We want our own small AC servo motor for customers who build feeders, labelling machines and pick-and-place heads. They need 200 W at 3000 rpm all day, bursts of at least 1.7 N m, and 5000 rpm on quick moves. Keep rotor inertia under 0.2 kg cm², because most of their moves are short. The motor has to know its angle at switch-on, without homing, to at least 100,000 steps a turn. No brake on this one. We'll build 50,000 a year.

It bolts to the usual 60 mm servo face: 60 square flange, pilot 50 h7 x 3, four 5.5 holes on a 70 circle for M5 screws with washers. The plain 14 h6 shaft ends 30 mm from the flange. Behind the flange you have 90 mm of length inside the same 60 square; sockets may stand out 8 mm on one side. Weight 1.1 kg at most. Pulleys pull sideways with up to 245 N, 5 mm from the shaft's end, plus 74 N of thrust either way, and the bearings should last 15,000 hours like that. Halls reach 40 °C, with dust and splashes on the body. The shaft end sits inside the machine, and the motor sits on an aluminium plate of about 250 x 250 x 6 with no fan.

It runs on our 200 V drive, which gives 2.2 A continuous and 6 A peak, supplies 5 V and reads the angle over one RS-485 pair. Our cable sets stay: a power plug with six blades at 2.54 pitch (earth, three phases, two spare for a later brake version) and two M2 screws 17 apart, and a seven-pin signal plug with two M2 screws on a 10 x 13.6 diagonal. We wind, mould, machine, press and assemble boards ourselves, and have regular suppliers for castings, forgings, extrusions, sheet metal, sintered parts, springs, rubber, glass, plating and painting.

The designer's answer:

**What the numbers ask for**

200 W at 3000 rpm is 200 / 314 = 0.637 N m, and the drive gives 2.2 A for it. The side load acts 25 mm ahead of the flange. With bearing centres 4.7 and 54.5 mm behind the flange, the front bearing carries 245 × 79.5 / 49.8 = 391 N and the rear one 146 N. Length is the tight dimension: bearings, windings, power socket and angle sensor all share 90 mm.

**Getting the copper in**

I choose 12 slots and 10 poles, with one coil on each tooth. A winding spread over several teeth would cross coils of different phases at both ends. Mine stand 5.6 mm beyond the steel; stacked two deep they would add about 11 mm to an 80 mm body and break the limit.

The coils could be wound through the slot mouths of a one-piece stator. The mouths are only about 2.7 mm wide, and a needle needs room between the coils, so copper fill would be near 0.45. I make each tooth a separate stamped stack, wind it in the open in nested layers, and press its dovetail into the yoke. Fill rises to about 0.65. Sixty turns of 0.71 mm wire (0.396 mm²) then run at 2 / 0.396 = 5.05 A/mm²; at the lower fill it would be 7.3.

The cost of all this copper is a thin yoke. Between the teeth it is about 1.57 mm deep, and half a tooth's flux passes there: 0.07 mWb / (1.57 × 24.5 mm²) = 1.8 T. That is close to saturation and limits peak torque.

Four coils in series link about 0.033 Wb a phase. Torque at 2 A is 1.5 × 5 × 0.033 × 2.83 = 0.70 N m before end effects and drag; I expect about 0.64 at the shaft. At 5000 rpm the line voltage is 524 × 5 × 0.033 × √3 / √2 = 106 V, which leaves the 200 V drive room to push current.

**A small rotor**

Ten NdFeB arcs, 3.25 mm thick, are bonded between ribs on a 21 mm laminated core and wound with a glass band to 27.9 mm. The stator bore is 28.6, so the running gap is 0.35. A fatter rotor would give more torque, but core and magnets hold about 0.08 of the 0.16 kg cm², and inertia grows with the fourth power of diameter. A 32 mm rotor of the same length would come to about 0.21.

The core is pressed on a ground C45 shaft, 0.03 mm tight. That gives about 62 MPa, so it holds 0.1 × 62 × 1308 mm² × 8.5 mm = 69 N m against a peak near 1.9.

**A body made partly of resin**

The yoke sits in an extruded 6063 frame, shrunk on 0.07 mm tight against a shoulder. Aluminium outgrows steel by 11 millionths per kelvin, so the grip would vanish only about 110 K above room temperature. The wall is 1.55 mm at the flats. Corner flutes let the M5 washers seat on the flange. Frame and brackets come to roughly 50 cm³; in steel they would add a quarter of a kilogram and pass 1.1 kg.

The windings must be sealed and must shed heat without a fan, so I mould the whole stator in filled epoxy. The frame could run on to the rear bracket, with a window cut for the power socket and sealed round its edge. Instead the frame stops at 42 mm, and the resin itself forms the next 9.5 mm of body with the socket set flush in it. The mould leaves the steel bore bare, and the rear bracket's seat is skimmed from that bore. The price is that the body screws clamp through plastic.

Earth gets its own brass strip from plug blade to frame screw, with no solder joint, and its blade is 0.8 mm longer than the others, so it connects first.

**Which bearing holds the shaft**

The front bearing is a 6003 and the rear a 6201. If the front one located the shaft, the difference in growth over some 55 mm would move the angle sensor's gap by about 0.04 mm in a 60 K rise. So the rear one locates, between a shoulder and a retaining ring, and the front outer ring slides. A wave washer pushes it back with 98 N, more than the 74 N of outward thrust, so the shaft stays seated.

**Reading the angle**

A magnet on the shaft end with a Hall chip would be shorter, but one magnetic period would have to be split 100,000 times beside a motor full of magnets. A glass disc with 512 lines needs only 256 steps a line: 131,072 in all. An extra coded track gives the angle at switch-on. At 11.5 mm radius the lines are 0.141 mm apart; light collimated to 2° blurs an edge by about 0.02 over the 0.3 mm gap.

The disc is bonded to a turned hub after it has been centred under a camera, with the shaft turning in its own bearings. A slinger and a narrow collar keep bearing grease from the glass.

**Making 50,000**

The brackets are die-cast A380, with draft and cored walls; bearing seats and spigots are turned afterwards. Teeth, yoke and rotor core are stamped from 0.35 mm silicon steel. Caps, sensor holder, cover and sockets are injection-moulded, with contacts moulded into the sockets and the rear caps. Gaskets are moulded NBR, squeezed by a fifth against hard stops. Bearings, washer, retaining ring, screws, emitter and detector are bought. Cycle times must still be worked out, above all for winding 600,000 coils a year.

**Order of assembly**

1. Line, cap and wind the teeth, press them into the yoke, and shrink the frame on.
2. Solder the connection board and power socket, screw down the earth strip, and mould the resin.
3. Build the rotor with its front bearing and lower it into the front bracket on the wave washer.
4. Guide the stator over it, add the rear bracket with its bearing, and tighten four M3 x 50 screws.
5. Clamp the hub, fit holder and emitter, centre and bond the disc, and add the sensor board.
6. Close the cover on its gasket and store the zero angle.

**Check against the brief**

- 200 W at no more than 2.2 A: to be tested. I expect 0.64 N m at 2 A, which leaves a small margin to the drive's 2.2 A.
- 1.7 N m peak at 6 A: to be tested; about 1.9 expected, with the yoke near saturation.
- 5000 rpm: to be tested under load; the induced voltage is 106 V of the drive's 200.
- Inertia: met, 0.16 kg cm² of 0.2 (shaft 0.045, bearing rings, hub and disc 0.03).
- Steps and angle at switch-on: 131,072 by design; to be tested with the detector chip, which is still to be fixed. Centring to 0.003 mm leaves about one arc minute of error, some five steps, so accuracy is coarser than resolution.
- Flange, pilot and shaft: met, 60 square, 5.5 holes on 70, pilot 50 h7 × 3, shaft 14 h6 × 30.
- Length: met, 80 mm of 90. Section: met, 60 square, with the signal socket 6.7 mm proud, of 8 allowed.
- Mass: met, about 0.9 kg of 1.1 (rotor and bearings 0.28, copper 0.18, stator steel 0.16, aluminium 0.14, rest 0.14).
- Shaft loads and 15,000 h: met by calculation. With the washer's 98 N the front bearing's load counts as 410 N, and (6370 / 410)³ million turns are about 20,000 h; the shaft bends at 22 MPa, against some 250 for C45; grease life is to be tested.
- 40 °C without a fan: to be tested. About 20 W of loss should put the frame some 28 K above the air and the winding 6 K more.
- Drive and cable sets: met in layout, six blades at 2.54, M2 screws 17 apart and on 10 × 13.6; two signal pins stay free. The RS-485 driver must still go on the board.
- Dust and splashes: to be tested. The sockets seal only with their plugs on, and the shaft passes a plain narrow gap with no lip seal, so oil standing at the flange can get in, and would call for a lip seal. The bracket joints' sealant has no step yet.

Two more trade-offs. The resin band carries the screw clamping and is only about 1.5 mm thick beside the screw holes, so creep when hot needs a test; if the screws slacken, steel sleeves must carry them. Changing bearings means warming the rear bracket to free a bonded ring, then storing the zero again.

design.py (build123d, millimetres) builds the pieces and their assembly, and ends with product, the parts list, where each made piece names the folder of its shop programs. Its other words: bodies: what moves as one, the first standing still; joins: how the copies of a body hold; joints: a tree, each at 0 in the pose drawn; after: joints that move first; flexible: thin and springy; order: each copy with the way it comes from, and how far; show: about six seconds of the product at work; stands: false if it is held, hung or bolted down; mounted: what a wall, door or bench holds; along: threaded on before the wire is fixed; in_place: wound, tied or threaded where it sits; yearly: how many are made in a year; spec: the ratings, loads, sizes and flows of such a product; harnesses: wires and cables with their ends, holds and runs, cut to length. Part 1 of 2:

FILE: design.py
"""AC servo motor: 200 W, 200 V, 3000 rpm, 60 mm flange, 12 slots, 10 poles, 17-bit optical encoder."""
from math import cos, radians, sin, tan

from build123d import *


# Pieces are built along z, with y toward the receptacles. Names in _Z are distances behind the flange face.
SIDE, BODY_SIDE, FLUTE_DEPTH, FLUTE_R = 60, 59.6, 10.2, 5  # a flute clears an ISO 7089 M5 washer
AXIS_H = SIDE / 2
FRAME_Z, RESIN_Z, REAR_Z, GASKET_Z, COVER_Z, LEDGE_Z, END_Z = 9, 42, 51.5, 56.8, 58, 74, 80
FRAME_L, REAR_T, COVER_L = RESIN_Z - FRAME_Z, GASKET_Z - REAR_Z, END_Z - COVER_Z
CAST_DRAFT, CORE_DRAFT, MOULD_DRAFT, EDGE = 1.5, 3, 0.5, 0.3

# Flange and shaft end: servo 60, with pilot h7 and shaft h6 in the middle of their tolerances
FLANGE_T, FLANGE_R, FLANGE_EDGE, PILOT_D, PILOT_H, MOUNT_CIRCLE, MOUNT_D = 6, 5, 0.4, 50 - 0.012, 3, 70, 5.5
SHAFT_D, SHAFT_OUT, SHAFT_CHAMFER, CENTRE_DEPTH = 14 - 0.005, 30, 0.4, 2.6

# Body screws and cover screws stand in two opposite pinwheels
BODY_SCREW, COVER_SCREW = (-16.4, 26), (16, 26)
M3_CLEAR, POCKET_DEPTH, BODY_THREAD_L = 3.4, 3.2, 6.2
POCKET_ROOM, NOTCH_ROOM, NOTCH_R, LOBE_WALL = 3.1, 4.2, 3.2, 1.5
COVER_WALL, GASKET_T, COVER_STOP_D = 2, 1.5, 5.6  # wall, free thickness and stop

# Bearings 6003 (floating, in H7) and 6201 (locating, bonded) as bore, outside, width, on k5 journals; DIN 472 groove
FRONT_BEARING, REAR_BEARING, JOURNAL_FIT = (17, 35, 10), (12, 32, 10), 0.006
FRONT_SEAT_D, REAR_SEAT_D, LEAD_IN = FRONT_BEARING[1] + 0.012, REAR_BEARING[1] + 0.02, 0.5
WASHER_Z, FRONT_BEARING_Z, REAR_BEARING_Z = -1.5, -0.3, 49.5
SHAFT_HOLE, FRONT_BOSS_Z, SPIGOT_L, SPIGOT_PLAY = 14.5, 8.4, 1.5, 0.02
REAR_BOSS_D, REAR_BOSS_L, REAR_HOLE, GROOVE_D, GROOVE_W, RING_T = 37, 4.8, 27.5, 33.7, 1.3, 1.2
FRONT_CORING, REAR_CORING = (20.5, 26.7, 2.5), (20, 25.5, 2.5)  # inner radius, outer radius and floor

# Stator
SLOTS, STATOR_D, BORE_D, STACK_Z, SHEET, SHEETS, SHRINK_FIT = 12, 56.5, 28.6, 14.3, 0.35, 70, 0.07
STACK_L = SHEET * SHEETS
MIDDLE_Z, STACK_END_Z, HALF_SLOT = STACK_Z + STACK_L / 2, STACK_Z + STACK_L, 180 / SLOTS
SHOULDER_D, KEY_D, KEY_L, KEYWAY_W, KEY_ANGLE = 55.2, 1.5, 20, 1.6, 165  # the frame's shoulder and a round key place the yoke
TOOTH_ANGLES = [HALF_SLOT * (2 * k + 1) for k in range(SLOTS)]
TOOTH_W, SHOE_W, SHOE_Y, YOKE_Y = 3.5, 4.8, 14.75, 25.8
DOVETAIL, DOVETAIL_FIT = (3.4, 1, 75), 0.01  # width, depth, angle; its tight flanks draw the tooth onto the yoke
LINER_T, LINER_OUT = 0.18, 0.4  # aramid paper lines the slots, and stands out at both ends of the stack
LINER_L = STACK_L + 2 * LINER_OUT
SADDLE_H, CHEEK_H, HORN = 1, 3.1, (2.6, 0.8)  # an end cap carries the turns on its saddle, between cheek and horn
TENON, TENON_Y, TENON_H, TENON_PLAY, MORTISE_H = (3, 1), 21, 0.85, 0.04, 3 * SHEET
COIL_Y, COIL_GAP, BUILD = (SHOE_Y + LINER_T, YOKE_Y - LINER_T), 0.2, 4.6  # the build of six layers where they cross
OVERHANG = SADDLE_H + BUILD
SEPARATOR, SEPARATOR_R = (STACK_L + 2 * CHEEK_H, 11.2, 0.13), 21  # pushed home against the yoke
LAYERS, WIRE_D = (14, 13, 13, 10, 7, 3), 0.71  # nested layers of IEC 60317-13 wire, at most 0.762 over the enamel
TURNS, AMPS = sum(LAYERS), 2  # a phase links 0.033 Wb: 0.64 N m at 2 A and 5.05 A/mm2, 1.9 N m at 6 A
PIN_BLOCK_Y, PIN_BLOCK_W, PIN_BLOCK_LIFT = 12.8, 6.2, 1  # the terminals stand at the bore, far from the frame
COIL_PINS, COIL_PIN_D, COIL_PIN_L = [(1.9, 13.85), (-1.9, 13.85)], 0.8, 5.3
LINK_Z, LINK_T, LINK_D, LINK_HOLE = STACK_END_Z + OVERHANG, 0.8, 46, 25
TAIL_Z, COIL_PIN_HOLE, TAIL_HOLE = LINK_Z + LINK_T + 0.5, 1.2, 1.4
RESIN_NOSE = [(17.7, 10), (17.9, 8.7), (20.2, 8.7), (20.5, 7.3), (26.8, 7.3), (27, 10.8)]  # covers the end turns, clear of bearing and bracket
RESIN_SEAT_Z, RESIN_HOLE = REAR_Z - REAR_BOSS_L - 0.2, 21.5
RUNNER_W, RUNNER_R, RUNNER_ANGLES = 3, 29.5, (60, 150, 240)  # grooves in the frame lead the resin past the yoke
EARTH_SCREW, EARTH_THREAD_L = (16, 26.5), 6.5
LUG_D, LUG_HOLE, LUG_W, LUG_STEP_Y, LUG_STRAP_Y = 5.6, 3.2, 1.5, 22.7, 19.7

# Rotor, with magnets of grade N50SH whose arc cancels the cogging of the shoes' width
POLES, MAGNET_ARC, CORE_D, MAGNET_D, BOND_GAP, BAND_T = 10, 31, 21, 27.6, 0.1, 0.15
CORE_BORE, CORE_FIT, COLLAR_D, NECK_D, STUB_D, STUB_PLAY, STUB_THREAD_L = 17, 0.03, 20, 16.8, 7, 0.005, 9
STUB_CENTRE = (5.3, 3.2, 2.6)  # DIN 332-D M3: mouth of the cone, diameter and depth of the relief

# Encoder
HUB_Z, HUB_D, HUB_FOOT_D, HUB_FOOT_L, SLINGER_D, SLINGER_T = REAR_BEARING_Z + REAR_BEARING[2], 15, 17, 0.3, 23, 0.8
DISC_Z, DISC_D, DISC_T, DISC_SEAT_D, DISC_PLAY, TRACK_R, HUB_WASHER_T = 68, 30, 1, 11, 0.02, 11.5, 0.8
HUB_L, STUB_END_Z = DISC_Z + DISC_T - HUB_Z, DISC_Z + 0.5
READ_GAP, RETICLE_W, RETICLE_T, DETECTOR_T = 0.3, 4, 0.5, 0.9
HOLDER_Z, BOARD_Z = 61, DISC_Z + DISC_T + READ_GAP + RETICLE_T + DETECTOR_T
BOARD_T, BOARD_D, BOARD_HOLE, POST_R, POST_ANGLES, POST_HOLE, POST_THREAD_L = 1.6, 46, 8, 20, (0, 120, 240), 2.2, 5.4
PEG_ANGLES, PEG_HOLE, PEG_PLAY, LABYRINTH_GAP, CRUSH = (150, 330), 1.5, 0.02, 0.25, 0.04
EMITTER_Z, EMITTER_H, EMITTER_RIM, LEAD_R, LEAD_PITCH, LEAD_HOLE = 63.2, 4.3, 5.4, 18, 2.54, 0.9
CLIP_Y, CLIP_GAP = 10, 2.3  # the harness, of irradiated 105 C PVC wire, is glued into a fork in the cover

# Power receptacle; fuse and overload cut-out are in the separate drive
POWER_Z, POWER_FACE, POWER_RECESS, POWER_DEPTH, POWER_H = 47.8, (20.8, 7), (16.8, 4.4), 4.5, 6.2
POWER_GATE, POWER_GATE_STUB = (-POWER_FACE[0] / 2, AXIS_H - 0.7, 0.7), (0.2, 1, 1.4)  # buried in the resin
POWER_RIBS = (1.6, 0.8)  # unequal, so that the plug enters one way only
EARTH_X, *POWER_PINS = [2.54 * (2.5 - k) for k in range(6)]  # earth, W, V, U, and two kept for a brake
POWER_PIN_W, POWER_PIN_T, POWER_PIN_R, POWER_TIP_Y, POWER_TAIL_Y, POWER_TAIL_L = 1, 0.6, 1, 29, 20.4, 3.7
EARTH_TIP_Y = POWER_TIP_Y + 0.8  # earth makes first and breaks last
PLUG_SCREWS, PLUG_SCREW_Z, PLUG_SINK = (-8.5, 8.5), 40.3, 2.3
PLUG_THREAD_L, PLUG_DRILL_L, PLUG_RIB, PLUG_RIB_ANGLE = 3, 4.1, (26.7, 3), 18  # blind, in ribs (crest, radius) of the frame

# Encoder receptacle; its x runs along the motor and its z points up
SOCKET_X, SOCKET_Z, PAD_Y, SEAL, SEAL_T, WINDOW = -8.5, 71.6, 29.8, (16.6, 21, 4), 1.4, (6, 13.6, 2.8)
SOCKET_STOP_D, SOCKET_STOP_H = 3.4, 1.1
SOCKET_Y = PAD_Y + SOCKET_STOP_H
SOCKET_BASE, SOCKET_BASE_T, SOCKET_FLOOR, SOCKET_H, INSERT_D, INSERT_L = (14.8, 18.4, 2.4), 1.5, 1.1, 5.8, 3, 4
SOCKET_SCREWS, INSERTS = [(-5, -6.8), (5, 6.8)], [(-5, 6.8), (5, -6.8)]
SHROUD = [(-8, 9), (-8, 3.8), (-3.2, 3.8), (-3.2, -9), (8, -9), (8, 5.1), (3.3, 5.1), (3.3, 9)]
MOUTH = [(-2.1, 7.2), (-2.1, -7.2), (2.4, -7.2), (2.4, -4.2), (5.4, -4.2), (5.4, 4.2), (2.4, 4.2), (2.4, 7.2)]
CODING_SLOTS, PLUG_RESTS, INDEX_PIP = [(0, 8.1), (0, -8.1)], [(3, 3.8), (3, -3.8)], (-5.3, -2.7)
SIGNAL_PINS = [(0, -5), (0, -3), (0, -1), (0, 1), (2, -2.2), (2, -0.2), (0, 5)]
SIGNAL_PIN_D, SIGNAL_PIN_L, SIGNAL_TAIL, PIN_CHAMFER, PIN_COLLAR = 0.6, 9, 4.2, 0.15, (1, 3.6, 4.1)
SLEEVE_D, SLEEVE_BORE, SLEEVE_L, SLEEVE_GRIP, SLEEVE_LAP = 1.4, 1, 4, 0.8, 1.6  # over each soldered tail
# Net, receptacle pin, colour and amps; FG is the cable's screen, no protective earth; this single-turn encoder leaves two pins free
SIGNALS = [("+5V", 0, "red", 0.1), ("GND", 1, "black", 0.1), ("DATA+", 2, "blue", 0.03), ("DATA-", 3, "white", 0.03), ("FG", 6, "green", 0)]
WIRED_PINS = [pin for _, pin, _, _ in SIGNALS]


def polar(r, angle):
    """The point at a radius, turned from the y axis."""
    return -r * sin(radians(angle)), r * cos(radians(angle))


def pinwheel(spot):
    x, y = spot
    return [(x, y), (-y, x), (-x, -y), (y, -x)]


def half_width(y, gap):
    """Half of the room that one wound tooth has at a height."""
    return y * tan(radians(HALF_SLOT)) - gap / 2


def turn(*points, mode=Mode.ADD):
    """Revolves a half section of (radius, z) points."""
    with BuildSketch(Plane.XZ) as half:
        Polygon(*points, align=None)
    revolve(half.sketch, Axis.Z, mode=mode)


def rounds(d, z0, z1, spots=((0, 0),), bore=0, taper=0, mode=Mode.ADD):
    """Discs or rings between two heights."""
    with BuildSketch(Plane.XY.offset(z0)) as circles:
        with Locations(*spots):
            Circle(d / 2)
            if bore:
                Circle(bore / 2, mode=Mode.SUBTRACT)
    extrude(circles.sketch, z1 - z0, taper=taper, mode=mode)


def holes(d, z0, z1, spots=((0, 0),), taper=0):
    rounds(d, z0, z1, spots, taper=taper, mode=Mode.SUBTRACT)


def lead_in(d, z, way, size=LEAD_IN):
    """Chamfers the mouth of a bore that runs from z toward +1 or -1."""
    turn((0, z), (d / 2 + size, z), (d / 2, z + way * size), (0, z + way * size), mode=Mode.SUBTRACT)


def drafted(sketch, height, angle, mode=Mode.ADD):
    """Extrudes a sketch, with walls that close in away from it."""
    plane = Plane(sketch.faces()[0])
    for face in sketch.faces():
        with BuildPart() as prism:
            extrude(face, height, dir=plane.z_dir)
            walls = [wall for wall in prism.faces() if abs(wall.normal_at().dot(plane.z_dir)) < 0.5]
            draft(walls, plane, angle if height > 0 else -angle)
        add(prism.part, mode=mode)


def sink(sketch, depth, angle):
    drafted(sketch, -depth, angle, Mode.SUBTRACT)


def fluted(side):
    """The body's section: a square whose corners are fluted for the mounting screws."""
    with BuildSketch() as section:
        Rectangle(side, side)
        with GridLocations(side, side, 2, 2):
            RectangleRounded(2 * FLUTE_DEPTH, 2 * FLUTE_DEPTH, FLUTE_R, mode=Mode.SUBTRACT)
        fillet([v for v in section.vertices() if max(abs(v.X), abs(v.Y)) > side / 2 - 0.01], 1)
    return section.sketch


def notches(spot, room, radius):
    """Four notches round the heads of a pinwheel of screws, open to the flat and to the flute."""
    size, (x, y) = 22, spot
    shift = size / 2 - room
    with BuildSketch() as cuts:
        with Locations(*pinwheel((x + shift * x / abs(x), y + shift))):
            RectangleRounded(size, size, radius)
    return cuts.sketch


def cover_room():
    """The inside of cover and gasket; the wall passes inside all eight screws."""
    with BuildSketch() as room:
        Rectangle(BODY_SIDE - 2 * COVER_WALL, BODY_SIDE - 2 * COVER_WALL)
        add(notches(COVER_SCREW, NOTCH_ROOM + LOBE_WALL, NOTCH_R + LOBE_WALL), mode=Mode.SUBTRACT)
        add(notches(BODY_SCREW, POCKET_ROOM + LOBE_WALL, POCKET_ROOM + LOBE_WALL), mode=Mode.SUBTRACT)
        fillet(room.vertices().sort_by(lambda v: abs(v.X * v.Y))[-4:], 2.5)
        fillet(room.vertices().sort_by(lambda v: max(abs(v.X), abs(v.Y)))[-8:], 1.2)
    return room.sketch


# Housing

def make_front_bracket():
    pilot, spigot, top = PILOT_D / 2, (STATOR_D - SPIGOT_PLAY) / 2, FRAME_Z + SPIGOT_L
    inner, outer, floor = FRONT_CORING
    with BuildPart() as flange:
        with BuildSketch() as square:
            RectangleRounded(SIDE, SIDE, FLANGE_R)
        extrude(amount=FLANGE_T, taper=CAST_DRAFT)
        fillet(flange.edges().group_by(Axis.Z)[-1], FLANGE_EDGE)
    with BuildPart() as bracket:
        extrude(square.sketch, FRAME_Z, taper=CAST_DRAFT)
        with BuildSketch(Plane.XY.offset(FRAME_Z)) as flutes:
            with GridLocations(BODY_SIDE, BODY_SIDE, 2, 2):
                RectangleRounded(2 * FLUTE_DEPTH, 2 * FLUTE_DEPTH, FLUTE_R)
        sink(flutes.sketch, FRAME_Z - FLANGE_T + 2 * FLANGE_EDGE, CAST_DRAFT)
        upright = bracket.edges().filter_by_position(Axis.Z, FLANGE_T + 1, FRAME_Z - 1)
        fillet(upright.sort_by(lambda e: max(abs(e.center().X), abs(e.center().Y)))[-8:], 1)
        add(flange.part)
        chamfer(bracket.edges().group_by(Axis.Z)[0], FLANGE_EDGE)
        turn((0, -PILOT_H), (pilot - EDGE, -PILOT_H), (pilot, EDGE - PILOT_H), (pilot, FRAME_Z),
             (spigot, FRAME_Z), (spigot, top - EDGE), (spigot - EDGE, top), (0, top))
        turn((0, top), (0, FRONT_BOSS_Z), (inner - 0.5, FRONT_BOSS_Z), (inner, floor), (outer, floor), (outer + 0.5, top),
             mode=Mode.SUBTRACT)
        fillet(bracket.edges().filter_by_position(Axis.Z, floor - 0.1, floor + 0.1), 1)
        holes(FRONT_SEAT_D, WASHER_Z, top)
        lead_in(FRONT_SEAT_D, FRONT_BOSS_Z, -1)
        holes(SHAFT_HOLE, -PILOT_H, WASHER_Z)
        holes(MOUNT_D, 0, FLANGE_T, pinwheel(polar(MOUNT_CIRCLE / 2, 45)))
        holes(3, FRAME_Z - BODY_THREAD_L, FRAME_Z, pinwheel(BODY_SCREW))
    return bracket.part


def frame_void():
    """The extrusion's hollow; what the stator's seat leaves of it is the shoulder."""
    crest, radius = PLUG_RIB
    with BuildSketch() as void:
        Circle(SHOULDER_D / 2)
        with Locations(*[polar(crest + radius, side * PLUG_RIB_ANGLE) for side in (-1, 1)]):
            Circle(radius, mode=Mode.SUBTRACT)
        for width, end, angle in [(KEYWAY_W, STATOR_D / 2, KEY_ANGLE), *[(RUNNER_W, RUNNER_R, a) for a in RUNNER_ANGLES]]:
            with Locations(polar(end - 2, angle)):
                SlotCenterToCenter(4, width, angle + 90)
    return void.sketch


def bored_frame():
    with BuildPart() as frame:
        extrude(fluted(BODY_SIDE), FRAME_L)
        extrude(frame_void(), FRAME_L, mode=Mode.SUBTRACT)
        holes(STATOR_D, 0, STACK_END_Z - FRAME_Z)
        lead_in(STATOR_D, 0, 1, EDGE)
        holes(M3_CLEAR, 0, FRAME_L, pinwheel(BODY_SCREW))
    return frame.part


def make_frame():
    with BuildPart() as frame:
        add(bored_frame())
        holes(3, FRAME_L - EARTH_THREAD_L, FRAME_L, [EARTH_SCREW])
        for x in PLUG_SCREWS:  # M2 for the power plug
            with Locations(Plane((x, BODY_SIDE / 2, PLUG_SCREW_Z - FRAME_Z), z_dir=(0, 1, 0))):
                CounterSinkHole(1, PLUG_SINK / 2, PLUG_THREAD_L, 90)
    return frame.part


def make_rear_bracket():
    boss, seat, top = (REAR_BOSS_D - SPIGOT_PLAY) / 2, REAR_BEARING_Z - REAR_Z, HOLDER_Z - REAR_Z
    posts = [polar(POST_R, a) for a in POST_ANGLES]
    inner, outer, depth = REAR_CORING
    with BuildPart() as bracket:
        drafted(fluted(SIDE), REAR_T, CAST_DRAFT)
        with BuildSketch(Plane.XY.offset(REAR_T)) as pockets:
            add(notches(BODY_SCREW, POCKET_ROOM, POCKET_ROOM))
        sink(pockets.sketch, POCKET_DEPTH, CORE_DRAFT)
        with BuildSketch() as coring:  # three ribs carry the encoder's screws
            Circle(outer)
            Circle(inner, mode=Mode.SUBTRACT)
            for angle in POST_ANGLES:
                Rectangle(5, AXIS_H, angle, (Align.CENTER, Align.MIN), Mode.SUBTRACT)
            fillet([v for v in coring.vertices() if abs(v.Y) > 0.01], 2)
        drafted(coring.sketch, depth, 2 * CORE_DRAFT, Mode.SUBTRACT)
        fillet(bracket.faces().filter_by(Plane.XY).filter_by_position(Axis.Z, depth - 0.1, depth + 0.1).edges(), 0.8)
        turn((0, -REAR_BOSS_L), (boss - EDGE, -REAR_BOSS_L), (boss, EDGE - REAR_BOSS_L), (boss, 0), (0, 0))
        with BuildSketch(Plane.XY.offset(REAR_T)) as mount:  # the encoder's seat
            Circle(REAR_BOSS_D / 2 + EDGE)
            with Locations(*posts):
                Circle(2.6)
        drafted(mount.sketch, top - REAR_T, CORE_DRAFT)
        holes(REAR_SEAT_D, -REAR_BOSS_L, HUB_Z - REAR_Z)
        lead_in(REAR_SEAT_D, -REAR_BOSS_L, 1)
        holes(GROOVE_D, seat - GROOVE_W, seat)
        holes(REAR_HOLE, 0, top)
        holes(M3_CLEAR, 0, REAR_T, pinwheel(BODY_SCREW))
        holes(3, 0, REAR_T, pinwheel(COVER_SCREW))
        holes(2, top - POST_THREAD_L, top, posts)
    return bracket.part


def make_gasket():
    with BuildPart() as gasket:
        with BuildSketch():
            add(fluted(BODY_SIDE))
            add(cover_room(), mode=Mode.SUBTRACT)
        extrude(amount=GASKET_T)
        with BuildSketch():  # lips that locate it in the cover
            with PolarLocations(BODY_SIDE / 2 - COVER_WALL, 4):
                Rectangle(1, 18, align=(Align.MAX, Align.CENTER))
        extrude(amount=2 * GASKET_T)
        holes(COVER_STOP_D + 0.2, 0, GASKET_T, pinwheel(COVER_SCREW))
    return gasket.part


PAD = Plane((SOCKET_X, PAD_Y, SOCKET_Z - COVER_Z), x_dir=(0, 0, 1), z_dir=(0, 1, 0))  # the receptacle's seat on the cover


def cover_core():
    along, across = SOCKET_SCREWS[1]
    with BuildPart() as core:
        drafted(cover_room(), COVER_L - COVER_WALL, MOULD_DRAFT)
        fillet(core.edges().group_by(Axis.Z)[-1], 0.6)
        with BuildSketch(Plane.XY.offset(PAD.origin.Z + along - 2)):  # boss for the receptacle's rear screw
            with Locations((SOCKET_X + across, PAD_Y)):
                RectangleRounded(4, 9.2, 1)
        extrude(amount=COVER_L, mode=Mode.SUBTRACT)
        with Locations((SOCKET_X, CLIP_Y, COVER_L - COVER_WALL)), GridLocations(CLIP_GAP + 1.1, 0, 2, 1):
            Box(1.1, 4, 3, align=(Align.CENTER, Align.CENTER, Align.MAX), mode=Mode.SUBTRACT)
    return core.part


def cover_window():
    with BuildPart() as window:
        with BuildSketch(PAD) as opening:
            RectangleRounded(*WINDOW)
            with Locations((3.5, -5)):  # coring
                RectangleRounded(5, 6, 1)
        drafted(opening.sketch, -9, 1)
        with Locations(PAD), Locations(*SOCKET_SCREWS):
            Cylinder(0.7, 2 * 3.8)
    return window.part


def make_cover():
    ledge = LEDGE_Z - COVER_Z
    with BuildPart() as cover:
        drafted(fluted(BODY_SIDE), COVER_L, MOULD_DRAFT)
        with BuildSketch(Plane.XY.offset(COVER_L), mode=Mode.PRIVATE) as steps:
            add(notches(COVER_SCREW, NOTCH_ROOM, NOTCH_R))
        sink(steps.sketch, COVER_L - ledge, 1)
        fillet(cover.edges().filter_by_position(Axis.Z, ledge + 1, COVER_L - 1), 0.9)
        fillet(cover.edges().group_by(Axis.Z)[-1], 0.6)
        with BuildSketch(PAD):
            RectangleRounded(*SEAL)
        extrude(amount=-1)
        with BuildSketch(PAD), Locations(*SOCKET_SCREWS):  # the screws clamp on stops, which squeeze seal and gasket by a fifth
            Circle(SOCKET_STOP_D / 2)
        extrude(amount=SOCKET_STOP_H)
        rounds(COVER_STOP_D, GASKET_Z - COVER_Z, 0, pinwheel(COVER_SCREW))
        add([cover_core(), cover_window()], mode=Mode.SUBTRACT)
        holes(M3_CLEAR + 0.2, GASKET_Z - COVER_Z, ledge, pinwheel(COVER_SCREW), MOULD_DRAFT)
        under_pad, *others = pinwheel(BODY_SCREW)  # coring
        holes(4.4, 0, 6, [under_pad], MOULD_DRAFT)
        holes(4.4, 0, COVER_L - COVER_WALL, others, MOULD_DRAFT)
    return cover.part


# Stator: a tooth stands along y, and z = 0 is the middle of the stack

def dovetail(tight=0):
    width, depth, angle = DOVETAIL
    with BuildSketch() as tail:
        with Locations((0, YOKE_Y)):
            Trapezoid(width - tight, depth, angle, rotation=180, align=(Align.CENTER, Align.MAX))
    return tail.sketch


def tooth_section(shoe_y, root_y):
    with BuildSketch() as section:
        Rectangle(TOOTH_W, root_y, align=(Align.CENTER, Align.MIN))
        Rectangle(SHOE_W, shoe_y, align=(Align.CENTER, Align.MIN))
        Circle(BORE_D / 2, mode=Mode.SUBTRACT)
    return section.sketch


def tenon(height, play=0):
    """Locates an end cap in the tooth's last three sheets; z = 0 is the end of the stack."""
    with BuildPart() as peg:
        with BuildSketch(), Locations((0, TENON_Y)):
            SlotOverall(*[size - play for size in TENON], rotation=90)
        extrude(amount=-height)
    return peg.part


REAR_END, FRONT_END = [Rot(0, angle, 0) * Pos(0, 0, STACK_L / 2) for angle in (0, 180)]
FLANKS = [Rot(0, angle, 0) * Pos(0, 0, TOOTH_W / 2) for angle in (90, -90)]


def make_tooth():
    """It is wound by itself, and then pressed into the yoke."""
    with BuildPart() as tooth:
        with BuildSketch():
            add([tooth_section(SHOE_Y, YOKE_Y), dovetail()])
        extrude(amount=STACK_L / 2, both=True)
        with Locations(REAR_END, FRONT_END):
            add(tenon(MORTISE_H), mode=Mode.SUBTRACT)
    return tooth.part


def yoke_stack(d, keyed=True):
    with BuildPart() as stack:
        with BuildSketch():
            Circle(d / 2)
            RegularPolygon(YOKE_Y, SLOTS, major_radius=False, mode=Mode.SUBTRACT)
            if keyed:
                with PolarLocations(0, SLOTS, HALF_SLOT):
                    add(dovetail(DOVETAIL_FIT), mode=Mode.SUBTRACT)
                with Locations(polar(STATOR_D / 2, KEY_ANGLE)):
                    Circle(KEY_D / 2, mode=Mode.SUBTRACT)
        extrude(amount=STACK_L / 2, both=True)
    return stack.part


def yoke_outside():
    """The ground seat, with a lead-in that clears the corner of the frame's shoulder."""
    r, end = (STATOR_D + SHRINK_FIT) / 2, STACK_L / 2
    return [(r, -end), (r, end - EDGE), (r - EDGE, end)]


def make_yoke():
    with BuildPart() as yoke:
        add(yoke_stack(STATOR_D + 1))
        turn((0, -STACK_L / 2), *yoke_outside(), (0, STACK_L / 2), mode=Mode.INTERSECT)
    return yoke.part


def liner_legs():
    """How far the paper reaches from the tooth's flank, along the shoe and along the yoke."""
    return [half_width(y, COIL_GAP) - TOOTH_W / 2 for y in COIL_Y]


def make_liner():
    """A channel of paper along x; z = 0 is the tooth's flank."""
    half, (short, long) = LINER_T / 2, liner_legs()
    with BuildPart() as liner:
        with BuildSketch(Plane.YZ):
            with BuildLine():
                FilletPolyline((SHOE_Y + half, short), (SHOE_Y + half, half), (YOKE_Y - half, half), (YOKE_Y - half, long), radius=3 * half)
            trace(line_width=LINER_T)
        extrude(amount=LINER_L / 2, both=True)
    return liner.part


def turn_outline(y, build=0):
    """Liners and saddles at a height, with a build of wire on them."""
    with BuildSketch(Plane.XZ.offset(-y)) as outline:
        RectangleRounded(TOOTH_W + 2 * (LINER_T + build), STACK_L + 2 * (SADDLE_H + build), SADDLE_H - LINER_OUT + build)
    return outline.sketch


def make_end_cap():
    """It traps the liners' ends, and its horn passes through the yoke's dovetail; z = 0 is the end of the stack."""
    inner, outer = COIL_Y
    with BuildPart() as cap:
        extrude(REAR_END.inverse() * turn_outline(outer), outer - inner)
        split(bisect_by=Plane.XY.offset(LINER_OUT))
        extrude(tooth_section(SHOE_Y, outer), LINER_OUT)
        with BuildSketch(Plane.XY.offset(LINER_OUT)):
            add(tooth_section(inner, inner))
        extrude(amount=CHEEK_H - LINER_OUT)
        with BuildSketch() as horn, Locations((0, outer)):
            Rectangle(*HORN, align=(Align.CENTER, Align.MIN))
        extrude(amount=SADDLE_H)
        extrude(Pos(0, 0, SADDLE_H) * horn.sketch, BUILD, taper=MOULD_DRAFT)
        add(tenon(TENON_H, TENON_PLAY))
    return cap.part


def make_terminal_cap():
    """The rear end cap: it also holds the coil's two pins, and has a post for the connection board."""
    inner = COIL_Y[0]
    with BuildPart() as cap:
        add(make_end_cap())
        with Locations((0, inner, PIN_BLOCK_LIFT)):
            Box(PIN_BLOCK_W, inner - PIN_BLOCK_Y, CHEEK_H - PIN_BLOCK_LIFT, align=(Align.CENTER, Align.MAX, Align.MIN))
            Box(1, 1.6, OVERHANG - PIN_BLOCK_LIFT, align=(Align.CENTER, Align.MAX, Align.MIN))
        add([seat * make_coil_pin() for seat in COIL_PIN_SEATS], mode=Mode.SUBTRACT)
    return cap.part


def make_coil():
    """The layers fill the tooth's share of the circle, up to their full build."""
    (inner, outer), wrap = COIL_Y, STACK_L / 2 + CHEEK_H + EDGE
    least = half_width(inner, COIL_GAP) - TOOTH_W / 2 - LINER_T
    full_y = inner + (BUILD - least) / tan(radians(HALF_SLOT))
    with BuildPart() as coil:
        extrude(turn_outline(outer, BUILD), outer - full_y)
        extrude(turn_outline(full_y, BUILD), full_y - inner, taper=HALF_SLOT)
        extrude(turn_outline(outer), outer - inner, mode=Mode.SUBTRACT)
        with Locations(*FLANKS):
            add(make_liner(), mode=Mode.SUBTRACT)
        with Locations(*[(x, inner, wrap) for x, _ in COIL_PINS]):  # start and finish rise along the cheek
            Box(WIRE_D, WIRE_D, 2, align=(Align.CENTER, Align.MIN, Align.MAX))
        with BuildSketch(Plane.XY.offset(wrap)):  # and are wrapped round the pins, clear of the plastic
            with Locations(*COIL_PINS):
                Circle(COIL_PIN_D / 2 + WIRE_D)
                Rectangle(WIRE_D, inner + WIRE_D - COIL_PINS[0][1], align=(Align.CENTER, Align.MIN))
                Circle(COIL_PIN_D / 2, mode=Mode.SUBTRACT)
        extrude(amount=2 * WIRE_D)
    return coil.part


def make_separator():
    """Paper between two coils of different phases."""
    with BuildPart() as separator:
        Box(*SEPARATOR)
    return separator.part


def make_coil_pin():
    with BuildPart() as pin:
        rounds(COIL_PIN_D, 0, COIL_PIN_L)
        chamfer(pin.edges().filter_by(GeomType.CIRCLE), PIN_CHAMFER)
    return pin.part


def make_connection_board():
    with BuildPart() as board:
        with BuildSketch():
            Circle(LINK_D / 2)
            Circle(LINK_HOLE / 2, mode=Mode.SUBTRACT)
            with PolarLocations(0, SLOTS, HALF_SLOT), Locations(*COIL_PINS):
                Circle(COIL_PIN_HOLE / 2, mode=Mode.SUBTRACT)
        extrude(amount=LINK_T)
        holes(TAIL_HOLE, 0, LINK_T, [(x, POWER_TAIL_Y) for x in POWER_PINS])
    return board.part


def make_earth_lug():
    """One strip from the receptacle's earth blade to the screw in the frame; z = 0 is the middle of the blades."""
    (x, y), half, foot = EARTH_SCREW, POWER_PIN_T / 2, RESIN_Z - POWER_Z
    left = EARTH_X - POWER_PIN_W / 2
    with BuildPart() as lug:
        with BuildSketch(), Locations((left, LUG_STRAP_Y)):
            Rectangle(POWER_PIN_W, EARTH_TIP_Y - LUG_STRAP_Y, align=Align.MIN)
            Rectangle(x - left, LUG_W, align=Align.MIN)
        extrude(amount=half, both=True)
        chamfer(lug.edges().group_by(Axis.Y)[-1], PIN_CHAMFER)
        with BuildSketch(Plane.YZ.offset(x)):
            with BuildLine():
                FilletPolyline((LUG_STRAP_Y, 0), (LUG_STEP_Y, 0), (LUG_STEP_Y, foot + half), (y, foot + half), radius=3 * half)
            trace(line_width=POWER_PIN_T)
        extrude(amount=LUG_W / 2, both=True)
        rounds(LUG_D, foot, foot + POWER_PIN_T, [EARTH_SCREW])
        holes(LUG_HOLE, foot, 0, [EARTH_SCREW])
    return lug.part


def make_power_pin():
    with BuildPart() as pin:
        with BuildSketch(Plane.YZ):
            with BuildLine():
                FilletPolyline((POWER_TIP_Y, 0), (POWER_TAIL_Y, 0), (POWER_TAIL_Y, -POWER_TAIL_L), radius=POWER_PIN_R)
            trace(line_width=POWER_PIN_T)
        extrude(amount=POWER_PIN_W / 2, both=True)
        chamfer(pin.edges().group_by(Axis.Y)[-1], PIN_CHAMFER)
    return pin.part


TOP = Plane((0, AXIS_H, 0), x_dir=(1, 0, 0), z_dir=(0, 1, 0))  # the flat that carries the power plug


def power_block():
    with BuildPart() as block:
        with BuildSketch(TOP), Locations((0, 0.2)):  # it ends 0.4 short of the resin's turned face
            Rectangle(*POWER_FACE)
        extrude(amount=-1.2)
        with BuildSketch(TOP):
            Rectangle(POWER_RECESS[0] + 2, POWER_RECESS[1] + 2)
        extrude(amount=-POWER_H)
    return block.part


def make_power_receptacle():
    blades = [EARTH_X, *POWER_PINS]
    with BuildPart() as receptacle:
        add(power_block())
        with Locations(TOP), Locations(*[(x, 0) for x in blades]):
            Box(POWER_PIN_W, POWER_PIN_T, 2 * POWER_H, mode=Mode.SUBTRACT)
        with BuildSketch(TOP) as recess:
            Rectangle(*POWER_RECESS)
            for side, width in zip((-1, 1), POWER_RIBS):
                with Locations((side * POWER_RECESS[0] / 2, 0)):
                    Rectangle(1, width, mode=Mode.SUBTRACT)
        sink(recess.sketch, POWER_DEPTH, 1)
        with Locations(TOP.offset(-POWER_DEPTH)), Locations(*[((a + b) / 2, 0) for a, b in zip(blades, POWER_PINS)]):
            Box(0.5, POWER_RECESS[1], 0.5)  # ridges between the blades
    return receptacle.part


TEETH = [Pos(0, 0, MIDDLE_Z) * Rot(0, 0, a) for a in TOOTH_ANGLES]
COIL_PIN_SEATS = [Pos(x, y, TAIL_Z - STACK_END_Z - COIL_PIN_L) for x, y in COIL_PINS]
PHASE_SLOTS = [Rot(0, 0, a - HALF_SLOT) * Pos(0, SEPARATOR_R, MIDDLE_Z) * Rot(0, 90, 0) for a in TOOTH_ANGLES[::2]]
EARTH = Pos(*EARTH_SCREW, RESIN_Z + POWER_PIN_T)


def resin_room():
    """What frame and mould leave for the resin; behind the frame it is the motor's skin."""
    outside, seat, hole = STATOR_D / 2, REAR_BOSS_D / 2, RESIN_HOLE / 2
    nose, rim, floor = RESIN_NOSE[0][1], RESIN_NOSE[-1][1], STACK_END_Z + PIN_BLOCK_LIFT
    with BuildPart() as room:
        drafted(Pos(0, 0, RESIN_Z) * fluted(SIDE), REAR_Z - RESIN_Z, MOULD_DRAFT)
        extrude(Pos(0, 0, rim) * frame_void(), RESIN_Z - rim)
        turn((0, nose), *RESIN_NOSE, (outside, rim), (outside, STACK_END_Z), (0, STACK_END_Z))
        with BuildSketch():  # the mandrel's ribs fill the slots' mouths, so that the steel bore stays bare
            RegularPolygon(SHOE_Y, SLOTS, major_radius=False)
        extrude(amount=floor, mode=Mode.SUBTRACT)
        turn((0, floor), (hole, floor), (hole + EDGE, RESIN_SEAT_Z), (seat, RESIN_SEAT_Z), (seat, REAR_Z - EDGE), (seat + EDGE, REAR_Z),
             (0, REAR_Z), mode=Mode.SUBTRACT)
        holes(M3_CLEAR, RESIN_Z, REAR_Z, pinwheel(BODY_SCREW), -MOULD_DRAFT)
    return room.part


def embedded():
    """All that the resin flows round."""
    with BuildPart() as soaked:  # the resin between the turns and round the terminals is not drawn
        with BuildSketch(Plane.XY.offset(MIDDLE_Z)):
            RegularPolygon(YOKE_Y, SLOTS, major_radius=False)
            RegularPolygon(SHOE_Y, SLOTS, major_radius=False, mode=Mode.SUBTRACT)
        extrude(amount=STACK_L / 2 + CHEEK_H, both=True)
        rounds(2 * (COIL_Y[0] + 1), STACK_END_Z + CHEEK_H, LINK_Z, bore=LINK_HOLE)
        rounds(LINK_D, LINK_Z, LINK_Z + LINK_T, bore=LINK_HOLE)
    pole = [make_tooth(), FRONT_END * make_end_cap(), REAR_END * make_terminal_cap(), make_coil(),
            *[REAR_END * seat * make_coil_pin() for seat in COIL_PIN_SEATS]]
    power = [power_block(), Pos(POWER_GATE) * Box(*POWER_GATE_STUB), make_earth_lug(), *[Pos(x, 0, 0) * make_power_pin() for x in POWER_PINS]]
    return [soaked.part, Pos(0, 0, MIDDLE_Z) * yoke_stack(STATOR_D, keyed=False), *[place * piece for place in TEETH for piece in pole],
            Pos(*polar(STATOR_D / 2, KEY_ANGLE), STACK_Z) * make_ring(0, 2 * KEYWAY_W, STACK_L), *[Pos(0, 0, POWER_Z) * piece for piece in power],
            EARTH * make_cap_screw(6), Pos(*EARTH_SCREW, RESIN_Z) * make_ring(0, LUG_HOLE + 1, POWER_PIN_T)]


def make_encapsulation():
    inside = embedded()
    with BuildPart() as resin:
        add(resin_room())
        add(inside, mode=Mode.SUBTRACT)
    return resin.part


# Rotor

SHAFT_STEPS = [(SHAFT_D, -SHAFT_OUT, WASHER_Z + 0.5),  # diameter, from, to
               (FRONT_BEARING[0] + JOURNAL_FIT, WASHER_Z + 0.5, FRONT_BEARING_Z + FRONT_BEARING[2]),
               (COLLAR_D, FRONT_BEARING_Z + FRONT_BEARING[2], STACK_Z),
               (CORE_BORE + CORE_FIT, STACK_Z, STACK_Z + STACK_L),
               (NECK_D, STACK_Z + STACK_L, REAR_BEARING_Z),
               (REAR_BEARING[0] + JOURNAL_FIT, REAR_BEARING_Z, HUB_Z - 0.5),
               (STUB_D - STUB_PLAY, HUB_Z - 0.5, STUB_END_Z)]


def make_shaft():
    mouth, relief, relief_l = STUB_CENTRE
    with BuildPart() as shaft:
        for step in SHAFT_STEPS:
            rounds(*step)
        rims = [face for face in shaft.faces().filter_by(Plane.XY) if abs(face.center().Z - STACK_END_Z) > 0.1]  # the neck pilots the core
        chamfer([face.outer_wire().edge() for face in rims], SHAFT_CHAMFER)
        holes(3, STUB_END_Z - STUB_THREAD_L, STUB_END_Z)
        holes(relief, STUB_END_Z - relief_l, STUB_END_Z)
        turn((0, STUB_END_Z), (mouth / 2, STUB_END_Z), (0, STUB_END_Z - mouth / 2 / tan(radians(30))), mode=Mode.SUBTRACT)
        turn((0, -SHAFT_OUT), (CENTRE_DEPTH * tan(radians(30)), -SHAFT_OUT), (0, CENTRE_DEPTH - SHAFT_OUT),
             mode=Mode.SUBTRACT)  # centre hole
    return shaft.part


def make_rotor_core(bore=CORE_BORE):
    with BuildPart() as core:
        with BuildSketch():
            Circle(CORE_D / 2)
            with PolarLocations(CORE_D / 2, POLES, 180 / POLES):  # ribs space the magnets and take their torque
                Rectangle(1, 0.8)
            Circle(bore / 2, mode=Mode.SUBTRACT)
        extrude(amount=STACK_L)
    return core.part


def make_magnet():
    with BuildPart() as magnet:
        with BuildSketch(Plane.XZ.rotated((0, 0, -MAGNET_ARC / 2))):
            with Locations(((CORE_D + BOND_GAP) / 2, 0)):
                Rectangle((MAGNET_D - CORE_D - BOND_GAP) / 2, STACK_L, align=Align.MIN)
        revolve(axis=Axis.Z, revolution_arc=MAGNET_ARC)
    return magnet.part


def make_ring(bore, d, length):
    with BuildPart() as ring:
        rounds(d, 0, length, bore=bore)
    return ring.part


def make_band():
    return make_ring(MAGNET_D, MAGNET_D + 2 * BAND_T, STACK_L)


# Encoder

def make_hub():
    """Its slinger runs under the holder's floor, and throws the bearing's oil off outside the optics."""
    with BuildPart() as hub:
        rounds(HUB_FOOT_D, 0, HUB_FOOT_L)
        rounds(SLINGER_D, HUB_FOOT_L, HUB_FOOT_L + SLINGER_T)
        rounds(HUB_D, 0, HUB_L - DISC_T)
        rounds(DISC_SEAT_D, 0, HUB_L)
        holes(STUB_D, 0, HUB_L)
    return hub.part


def make_disc():
    """512 lines for sine and cosine, interpolated 256 times, and one pseudo-random absolute track; each is 1.2 wide."""
    return make_ring(DISC_SEAT_D + DISC_PLAY, DISC_D, DISC_T)


def make_reticle():
    """The fixed slits, 0.07 wide and 0.7 long; across the reading gap the collimated light blurs them by 0.02."""
    with BuildPart() as reticle:
        Box(RETICLE_W, RETICLE_W, RETICLE_T, align=(Align.CENTER, Align.CENTER, Align.MIN))
    return reticle.part


def make_holder():
    """Base, dust ring and the labyrinth's collar in one; it carries the emitter and the board."""
    height, floor, seat = BOARD_Z - HOLDER_Z, 1.2, EMITTER_Z - HOLDER_Z
    posts, pegs = [[polar(POST_R, a) for a in angles] for angles in (POST_ANGLES, PEG_ANGLES)]
    collar, collar_h = HUB_D + 2 * LABYRINTH_GAP, DISC_Z - 1 - HOLDER_Z
    with BuildPart() as holder:
        rounds(BOARD_D + 0.4, 0, height, taper=1)
        with BuildSketch():  # spigot, whose crush ribs centre it without play
            Circle(REAR_HOLE / 2 - 0.1)
            with PolarLocations(REAR_HOLE / 2 + CRUSH - 0.5, 6):
                Circle(0.5)
            Circle(SLINGER_D / 2 + 0.8, mode=Mode.SUBTRACT)
        extrude(amount=-floor)
        with BuildSketch(Plane.XY.offset(height)) as room:
            Circle(BOARD_D / 2 - 1.3)
            with Locations(*posts):
                Circle(2.5, mode=Mode.SUBTRACT)
            fillet([v for v in room.vertices() if abs(v.Y) > 0.01], 0.8)
            for angle in PEG_ANGLES:
                with Locations(polar(POST_R + 1.5, angle)):
                    SlotCenterToCenter(3, 1.8, angle + 90, mode=Mode.SUBTRACT)
        sink(room.sketch, height - floor, 1)
        rounds(collar + 2 * floor, floor, collar_h, taper=1)
        rounds(EMITTER_RIM + 2, floor, seat + 1.5, [(0, -TRACK_R)])
        holes(EMITTER_RIM + 0.05, seat, collar_h, [(0, -TRACK_R)], -MOULD_DRAFT)
        with Locations((0, 0.5 - TRACK_R, floor)):  # way out for the emitter's leads
            Box(3.2, 5, 4, align=(Align.CENTER, Align.MAX, Align.MIN), mode=Mode.SUBTRACT)
        holes(collar, 0, collar_h, taper=MOULD_DRAFT)
        holes(POST_HOLE + 0.2, 0, height, posts, MOULD_DRAFT)
        rounds(PEG_HOLE - PEG_PLAY, height, height + BOARD_T, pegs)
        chamfer(holder.edges().group_by(Axis.Z)[-1], EDGE)
    return holder.part


def make_encoder_board():
    with BuildPart() as board:
        rounds(BOARD_D, 0, BOARD_T, bore=BOARD_HOLE)
        holes(POST_HOLE, 0, BOARD_T, [polar(POST_R, a) for a in POST_ANGLES])
        holes(PEG_HOLE, 0, BOARD_T, [polar(POST_R, a) for a in PEG_ANGLES])
        holes(LEAD_HOLE, 0, BOARD_T, [(x * LEAD_PITCH / 2, -LEAD_R) for x in (-1, 1)])
    return board.part


def make_seal():
    with BuildPart() as seal:
        with BuildSketch():
            RectangleRounded(*SEAL)
            RectangleRounded(*WINDOW, mode=Mode.SUBTRACT)
        extrude(amount=SEAL_T + 1)
        with BuildSketch(Plane.XY.offset(SEAL_T)):  # the rim that is left seals against the plug's hood
            RectangleRounded(*SOCKET_BASE)
        extrude(amount=SEAL_T, mode=Mode.SUBTRACT)
        holes(SOCKET_STOP_D + 0.2, 0, SEAL_T, SOCKET_SCREWS)
    return seal.part


def make_encoder_receptacle():
    with BuildPart() as receptacle:
        with BuildSketch():
            RectangleRounded(WINDOW[0] - 0.3, WINDOW[1] - 0.3, WINDOW[2] - 0.15)  # spigot
        extrude(amount=-SOCKET_STOP_H - 0.6)
        with BuildSketch() as footprint:
            RectangleRounded(*SOCKET_BASE)
        extrude(amount=SOCKET_BASE_T)
        holes(3.8, SOCKET_FLOOR, SOCKET_BASE_T, SOCKET_SCREWS)
        with BuildSketch():  # shroud, with a boss for each insert
            Polygon(*SHROUD, align=None)
            add(footprint.sketch, mode=Mode.INTERSECT)
        extrude(amount=SOCKET_H, taper=MOULD_DRAFT)
        with BuildSketch(Plane.XY.offset(SOCKET_H)) as mouth:
            Polygon(*MOUTH, align=None)
        sink(mouth.sketch, SOCKET_H - SOCKET_FLOOR, MOULD_DRAFT)
        with Locations((0, 0, SOCKET_H)), Locations(*CODING_SLOTS):
            Box(2, 0.6, 1.2, mode=Mode.SUBTRACT)
        with Locations((0, 0, SOCKET_FLOOR)), Locations(*PLUG_RESTS):
            Box(1, 0.8, 0.8)
        rounds(0.9, SOCKET_BASE_T, SOCKET_BASE_T + 0.2, [INDEX_PIP])
        holes(INSERT_D, SOCKET_H - INSERT_L, SOCKET_H, INSERTS)
        holes(1.9, 0, SOCKET_BASE_T, SOCKET_SCREWS)
        add([Pos(x, y, -SIGNAL_TAIL) * make_signal_pin() for x, y in SIGNAL_PINS], mode=Mode.SUBTRACT)
    return receptacle.part


def make_signal_pin():
    with BuildPart() as pin:
        rounds(SIGNAL_PIN_D, 0, SIGNAL_PIN_L)
        chamfer(pin.edges().filter_by(GeomType.CIRCLE), PIN_CHAMFER)
        rounds(*PIN_COLLAR)  # anchors it in the plastic
    return pin.part


# Bought parts

def make_bearing(bore, d, width):
    split_d = bore + 0.32 * (d - bore)  # balls, cage, seals and grease are drawn with the outer ring
    return make_ring(bore, split_d, width), make_ring(split_d + 0.1, d, width)


def make_wave_washer():
    # Three waves, 3 high when free; drawn as fitted, a little into what it presses on
    sheet, rise = 0.46, (FRONT_BEARING_Z - WASHER_Z) / 2 - 0.1
    with BuildPart() as wave:
        for angle in range(0, 121, 10):
            with BuildSketch(Plane.XZ.rotated((0, 0, angle))):
                with Locations((15.55, rise * cos(radians(3 * angle)))):
                    Rectangle(3.4, sheet)
        loft()
    with BuildPart() as washer:
        with PolarLocations(0, 3):
            add(wave.part)
    return washer.part


def make_retaining_ring():
    with BuildPart() as ring:
        with BuildSketch():
            Circle(GROOVE_D / 2)
            with Locations((0, 0.6)):
                Circle(GROOVE_D / 2 - 2.6, mode=Mode.SUBTRACT)
            with Locations((-4.5, 13.3), (4.5, 13.3)):
                Circle(2.5)
                Circle(1.25, mode=Mode.SUBTRACT)
            Rectangle(4.2, GROOVE_D, align=(Align.CENTER, Align.MIN), mode=Mode.SUBTRACT)
        extrude(amount=RING_T)
    return ring.part

def make_emitter():
    """A TO-46 can with a collimating lens; its leads are formed round the disc's rim to the board."""
    reach = TRACK_R - LEAD_R
    with BuildPart() as lamp:
        rounds(4.7, 0, EMITTER_H)
        fillet(lamp.edges().sort_by(Axis.Z)[-1], 1.6)
        rounds(EMITTER_RIM, 0, 0.6)
        with BuildSketch(*[Plane.YZ.offset(x * LEAD_PITCH / 2) for x in (-1, 1)]):
            with BuildLine():
                FilletPolyline((0, 0.5), (0, -0.7), (reach, -0.7), (reach, BOARD_Z + BOARD_T + 1 - EMITTER_Z), radius=0.5)
            trace(line_width=0.4)
        extrude(amount=0.2, both=True)
    return lamp.part


def make_detector():
    with BuildPart() as chip:
        Box(5, 5, DETECTOR_T, align=(Align.CENTER, Align.CENTER, Align.MAX))
    return chip.part


def make_sleeve():
    """As shrunk over pin, joint and the wire's insulation; z = 0 is the pin's end."""
    end = SLEEVE_L - SLEEVE_LAP
    with BuildPart() as sleeve:
        rounds(SLEEVE_D, -SLEEVE_LAP, end, bore=SIGNAL_PIN_D)
        holes(SLEEVE_BORE, -SLEEVE_LAP, end - SLEEVE_GRIP)
    return sleeve.part


def make_insert():
    with BuildPart() as insert:
        rounds(INSERT_D, -INSERT_L, 0, bore=2)
    return insert.part


def make_cap_screw(length, head_d=5.5, head_h=3, key=2.5, edge=0.3):
    with BuildPart() as screw:
        rounds(3, -length, 0)
        rounds(head_d, 0, head_h)
        chamfer(screw.edges().sort_by(Axis.Z)[-1], edge)
        with BuildSketch(Plane.XY.offset(head_h)):
            RegularPolygon(key / 2, 6, major_radius=False)
        extrude(amount=-0.6 * key, mode=Mode.SUBTRACT)
    return screw.part


def make_pan_screw(d, length, head_d, head_h):
    with BuildPart() as screw:
        rounds(d, -length, 0)
        rounds(head_d, 0, head_h)
        fillet(screw.edges().sort_by(Axis.Z)[-1], 0.6 * head_h)
        with BuildSketch(Plane.XZ, Plane.YZ):
            Polygon((0, 0.2 * head_h), (d / 2, head_h), (-d / 2, head_h), align=None)
        extrude(amount=d / 9, both=True, mode=Mode.SUBTRACT)
    return screw.part


MOTOR = Pos(0, 0, AXIS_H) * Plane.YZ.location
SOCKET = MOTOR * Pos(0, SOCKET_Y - PAD_Y, COVER_Z) * PAD.location


def at(z, spot=(0, 0)):
    return MOTOR * Pos(*spot, z)


if __name__ == "__main__":
    tooth, liner, end_cap, terminal_cap = make_tooth(), make_liner(), make_end_cap(), make_terminal_cap()
    coil, coil_pin, magnet = make_coil(), make_coil_pin(), make_magnet()
    front_inner, front_outer = make_bearing(*FRONT_BEARING)
    rear_inner, rear_outer = make_bearing(*REAR_BEARING)
    assembly = Compound(children=[
        at(0) * make_front_bracket(),  # Front bracket-1
        at(FRAME_Z) * make_frame(),  # Frame-1
        at(MIDDLE_Z) * make_yoke(),  # Stator yoke-1
        at(STACK_END_Z - KEY_L, polar(STATOR_D / 2, KEY_ANGLE)) * make_ring(0, KEY_D, KEY_L),  # Stator key-1
        *[MOTOR * place * tooth for place in TEETH],  # Tooth
        *[MOTOR * place * flank * liner for place in TEETH for flank in FLANKS],  # Slot liner
        *[MOTOR * place * FRONT_END * end_cap for place in TEETH],  # End cap
        *[MOTOR * place * REAR_END * terminal_cap for place in TEETH],  # Terminal cap
        *[MOTOR * place * coil for place in TEETH],  # Coil
        *[MOTOR * place * REAR_END * seat * coil_pin for place in TEETH for seat in COIL_PIN_SEATS],  # Coil pin
        *[MOTOR * place * make_separator() for place in PHASE_SLOTS],  # Phase separator
        at(LINK_Z) * make_connection_board(),  # Connection board-1
        at(POWER_Z) * make_earth_lug(),  # Earth lug-1
        MOTOR * EARTH * make_cap_screw(6),  # Earth screw-1
        at(POWER_Z) * make_power_receptacle(),  # Power receptacle-1
        *[at(POWER_Z, (x, 0)) * make_power_pin() for x in POWER_PINS],  # Power pin
        at(0) * make_encapsulation(),  # Encapsulation-1
        at(0) * make_shaft(),  # Shaft-1
        at(STACK_Z) * make_rotor_core(),  # Rotor core-1
        *[at(STACK_Z) * place * magnet for place in PolarLocations(0, POLES)],  # Magnet
        at(STACK_Z) * make_band(),  # Retaining band-1
        at((WASHER_Z + FRONT_BEARING_Z) / 2) * make_wave_washer(),  # Wave washer-1
        at(FRONT_BEARING_Z) * front_inner,  # Front bearing inner-1
        at(FRONT_BEARING_Z) * front_outer,  # Front bearing outer-1
        at(REAR_BEARING_Z) * rear_inner,  # Rear bearing inner-1
        at(REAR_BEARING_Z) * rear_outer,  # Rear bearing outer-1
        at(REAR_BEARING_Z - RING_T) * make_retaining_ring(),  # Retaining ring-1
        at(REAR_Z) * make_rear_bracket(),  # Rear bracket-1
        *[at(GASKET_Z - POCKET_DEPTH, spot) * make_cap_screw(50) for spot in pinwheel(BODY_SCREW)],  # Body screw
        at(HOLDER_Z) * make_holder(),  # Encoder holder-1
        at(EMITTER_Z, (0, -TRACK_R)) * make_emitter(),  # Emitter-1
        at(HUB_Z) * make_hub(),  # Encoder hub-1
        at(DISC_Z) * make_disc(),  # Code disc-1
        at(HUB_Z + HUB_L) * make_ring(3.2, 9, HUB_WASHER_T),  # Hub washer-1
        at(HUB_Z + HUB_L + HUB_WASHER_T) * make_cap_screw(8, 5.7, 1.65, 2, 1.2),  # Hub screw-1
        at(BOARD_Z) * make_encoder_board(),  # Encoder board-1
        at(BOARD_Z, (0, -TRACK_R)) * make_detector(),  # Detector-1
        at(DISC_Z + DISC_T + READ_GAP, (0, -TRACK_R)) * make_reticle(),  # Reticle-1
        *[at(BOARD_Z + BOARD_T, polar(POST_R, a)) * make_pan_screw(2, 16, 4, 1.6) for a in POST_ANGLES],  # Encoder screw
        at((GASKET_Z + COVER_Z - GASKET_T) / 2) * make_gasket(),  # Cover gasket-1
        at(COVER_Z) * make_cover(),  # Encoder cover-1
        *[at(LEDGE_Z, spot) * make_pan_screw(3, 22, 5.6, 2.4) for spot in pinwheel(COVER_SCREW)],  # Cover screw
        SOCKET * Pos(0, 0, -(SOCKET_STOP_H + SEAL_T) / 2) * make_seal(),  # Receptacle seal-1
        SOCKET * make_encoder_receptacle(),  # Encoder receptacle-1
        *[SOCKET * Pos(x, y, -SIGNAL_TAIL) * make_signal_pin() for x, y in SIGNAL_PINS],  # Signal pin
        *[SOCKET * Pos(*SIGNAL_PINS[pin], -SIGNAL_TAIL) * make_sleeve() for pin in WIRED_PINS],  # Shrink sleeve
        *[SOCKET * Pos(x, y, SOCKET_H) * make_insert() for x, y in INSERTS],  # Insert
        *[SOCKET * Pos(x, y, SOCKET_FLOOR) * make_pan_screw(1.7, 5, 3.2, 1.4) for x, y in SOCKET_SCREWS],  # Receptacle screw
    ])


def copies(name, count):
    return [f"{name}-{k + 1}" for k in range(count)]


def put(names, way=(1, 0, 0), travel=60):
    return {"put": names if isinstance(names, list) else [names], "from": way, "travel": travel}


def made(folder, material, finish):
    return {"folder": folder, "material": material, "finish": finish}


def pole_steps(k):
    terminal = [{"put": [f"Coil pin-{2 * k - 1}", f"Coil pin-{2 * k}"]}, put(f"Terminal cap-{k}", FRONT)]
    liners = [put(f"Slot liner-{2 * k - 1 + side}", (0, *polar(1, TOOTH_ANGLES[k - 1] - 90 + 180 * side)), 20) for side in (0, 1)]
    return [{"group": f"pole {k}", "steps": [
                {"group": f"terminal {k}", "steps": terminal}, {"put": [f"Tooth-{k}"]}, *liners,
                put(f"End cap-{k}", FRONT), put(f"@terminal {k}"), {"put": [f"Coil-{k}"], "in_place": "wound"}]},
            put(f"@pole {k}")]


def pin_tail(x, y):
    return list((SOCKET * Pos(x, y, -SIGNAL_TAIL)).position)


LOCKED = [(["Hub screw-1"], "Shaft-1"), (copies("Body screw", 4), "Front bracket-1"),
          (copies("Encoder screw", 3) + copies("Cover screw", 4), "Rear bracket-1")]
SEPARATORS, SLEEVES = copies("Phase separator", len(PHASE_SLOTS)), copies("Shrink sleeve", len(WIRED_PINS))
ENCAPSULATED = {**dict.fromkeys(["Frame", "Stator yoke", "Stator key", "Connection board", "Power receptacle", "Earth lug", "Earth screw"], 1),
                **dict.fromkeys(["Tooth", "End cap", "Terminal cap", "Coil"], SLOTS), "Slot liner": 2 * SLOTS, "Coil pin": 2 * SLOTS,
                "Phase separator": len(PHASE_SLOTS), "Power pin": len(POWER_PINS)}
FRONT, UP, PAINT, PLASTIC = (-1, 0, 0), (0, 0, 1), "#55565f paint", "#55565f plastic"
product = {
    "name": "AC servo motor 200 W",
    "yearly": 50000,
    "pieces": {
        "Front bracket": made("front_bracket", "aluminium A380", PAINT),
        "Frame": made("frame", "aluminium 6063-T6", PAINT),
        "Stator yoke": made("stator_yoke", "electrical steel M270-35A", "steel"),
        "Tooth": made("tooth", "electrical steel M270-35A", "steel"),
        "Slot liner": made("slot_liner", "aramid paper", "#efe6c8 plastic"),
        "End cap": made("end_cap", "PPS-GF40", "#b9a47e plastic"),
        "Terminal cap": made("terminal_cap", "PPS-GF40", "#b9a47e plastic"),
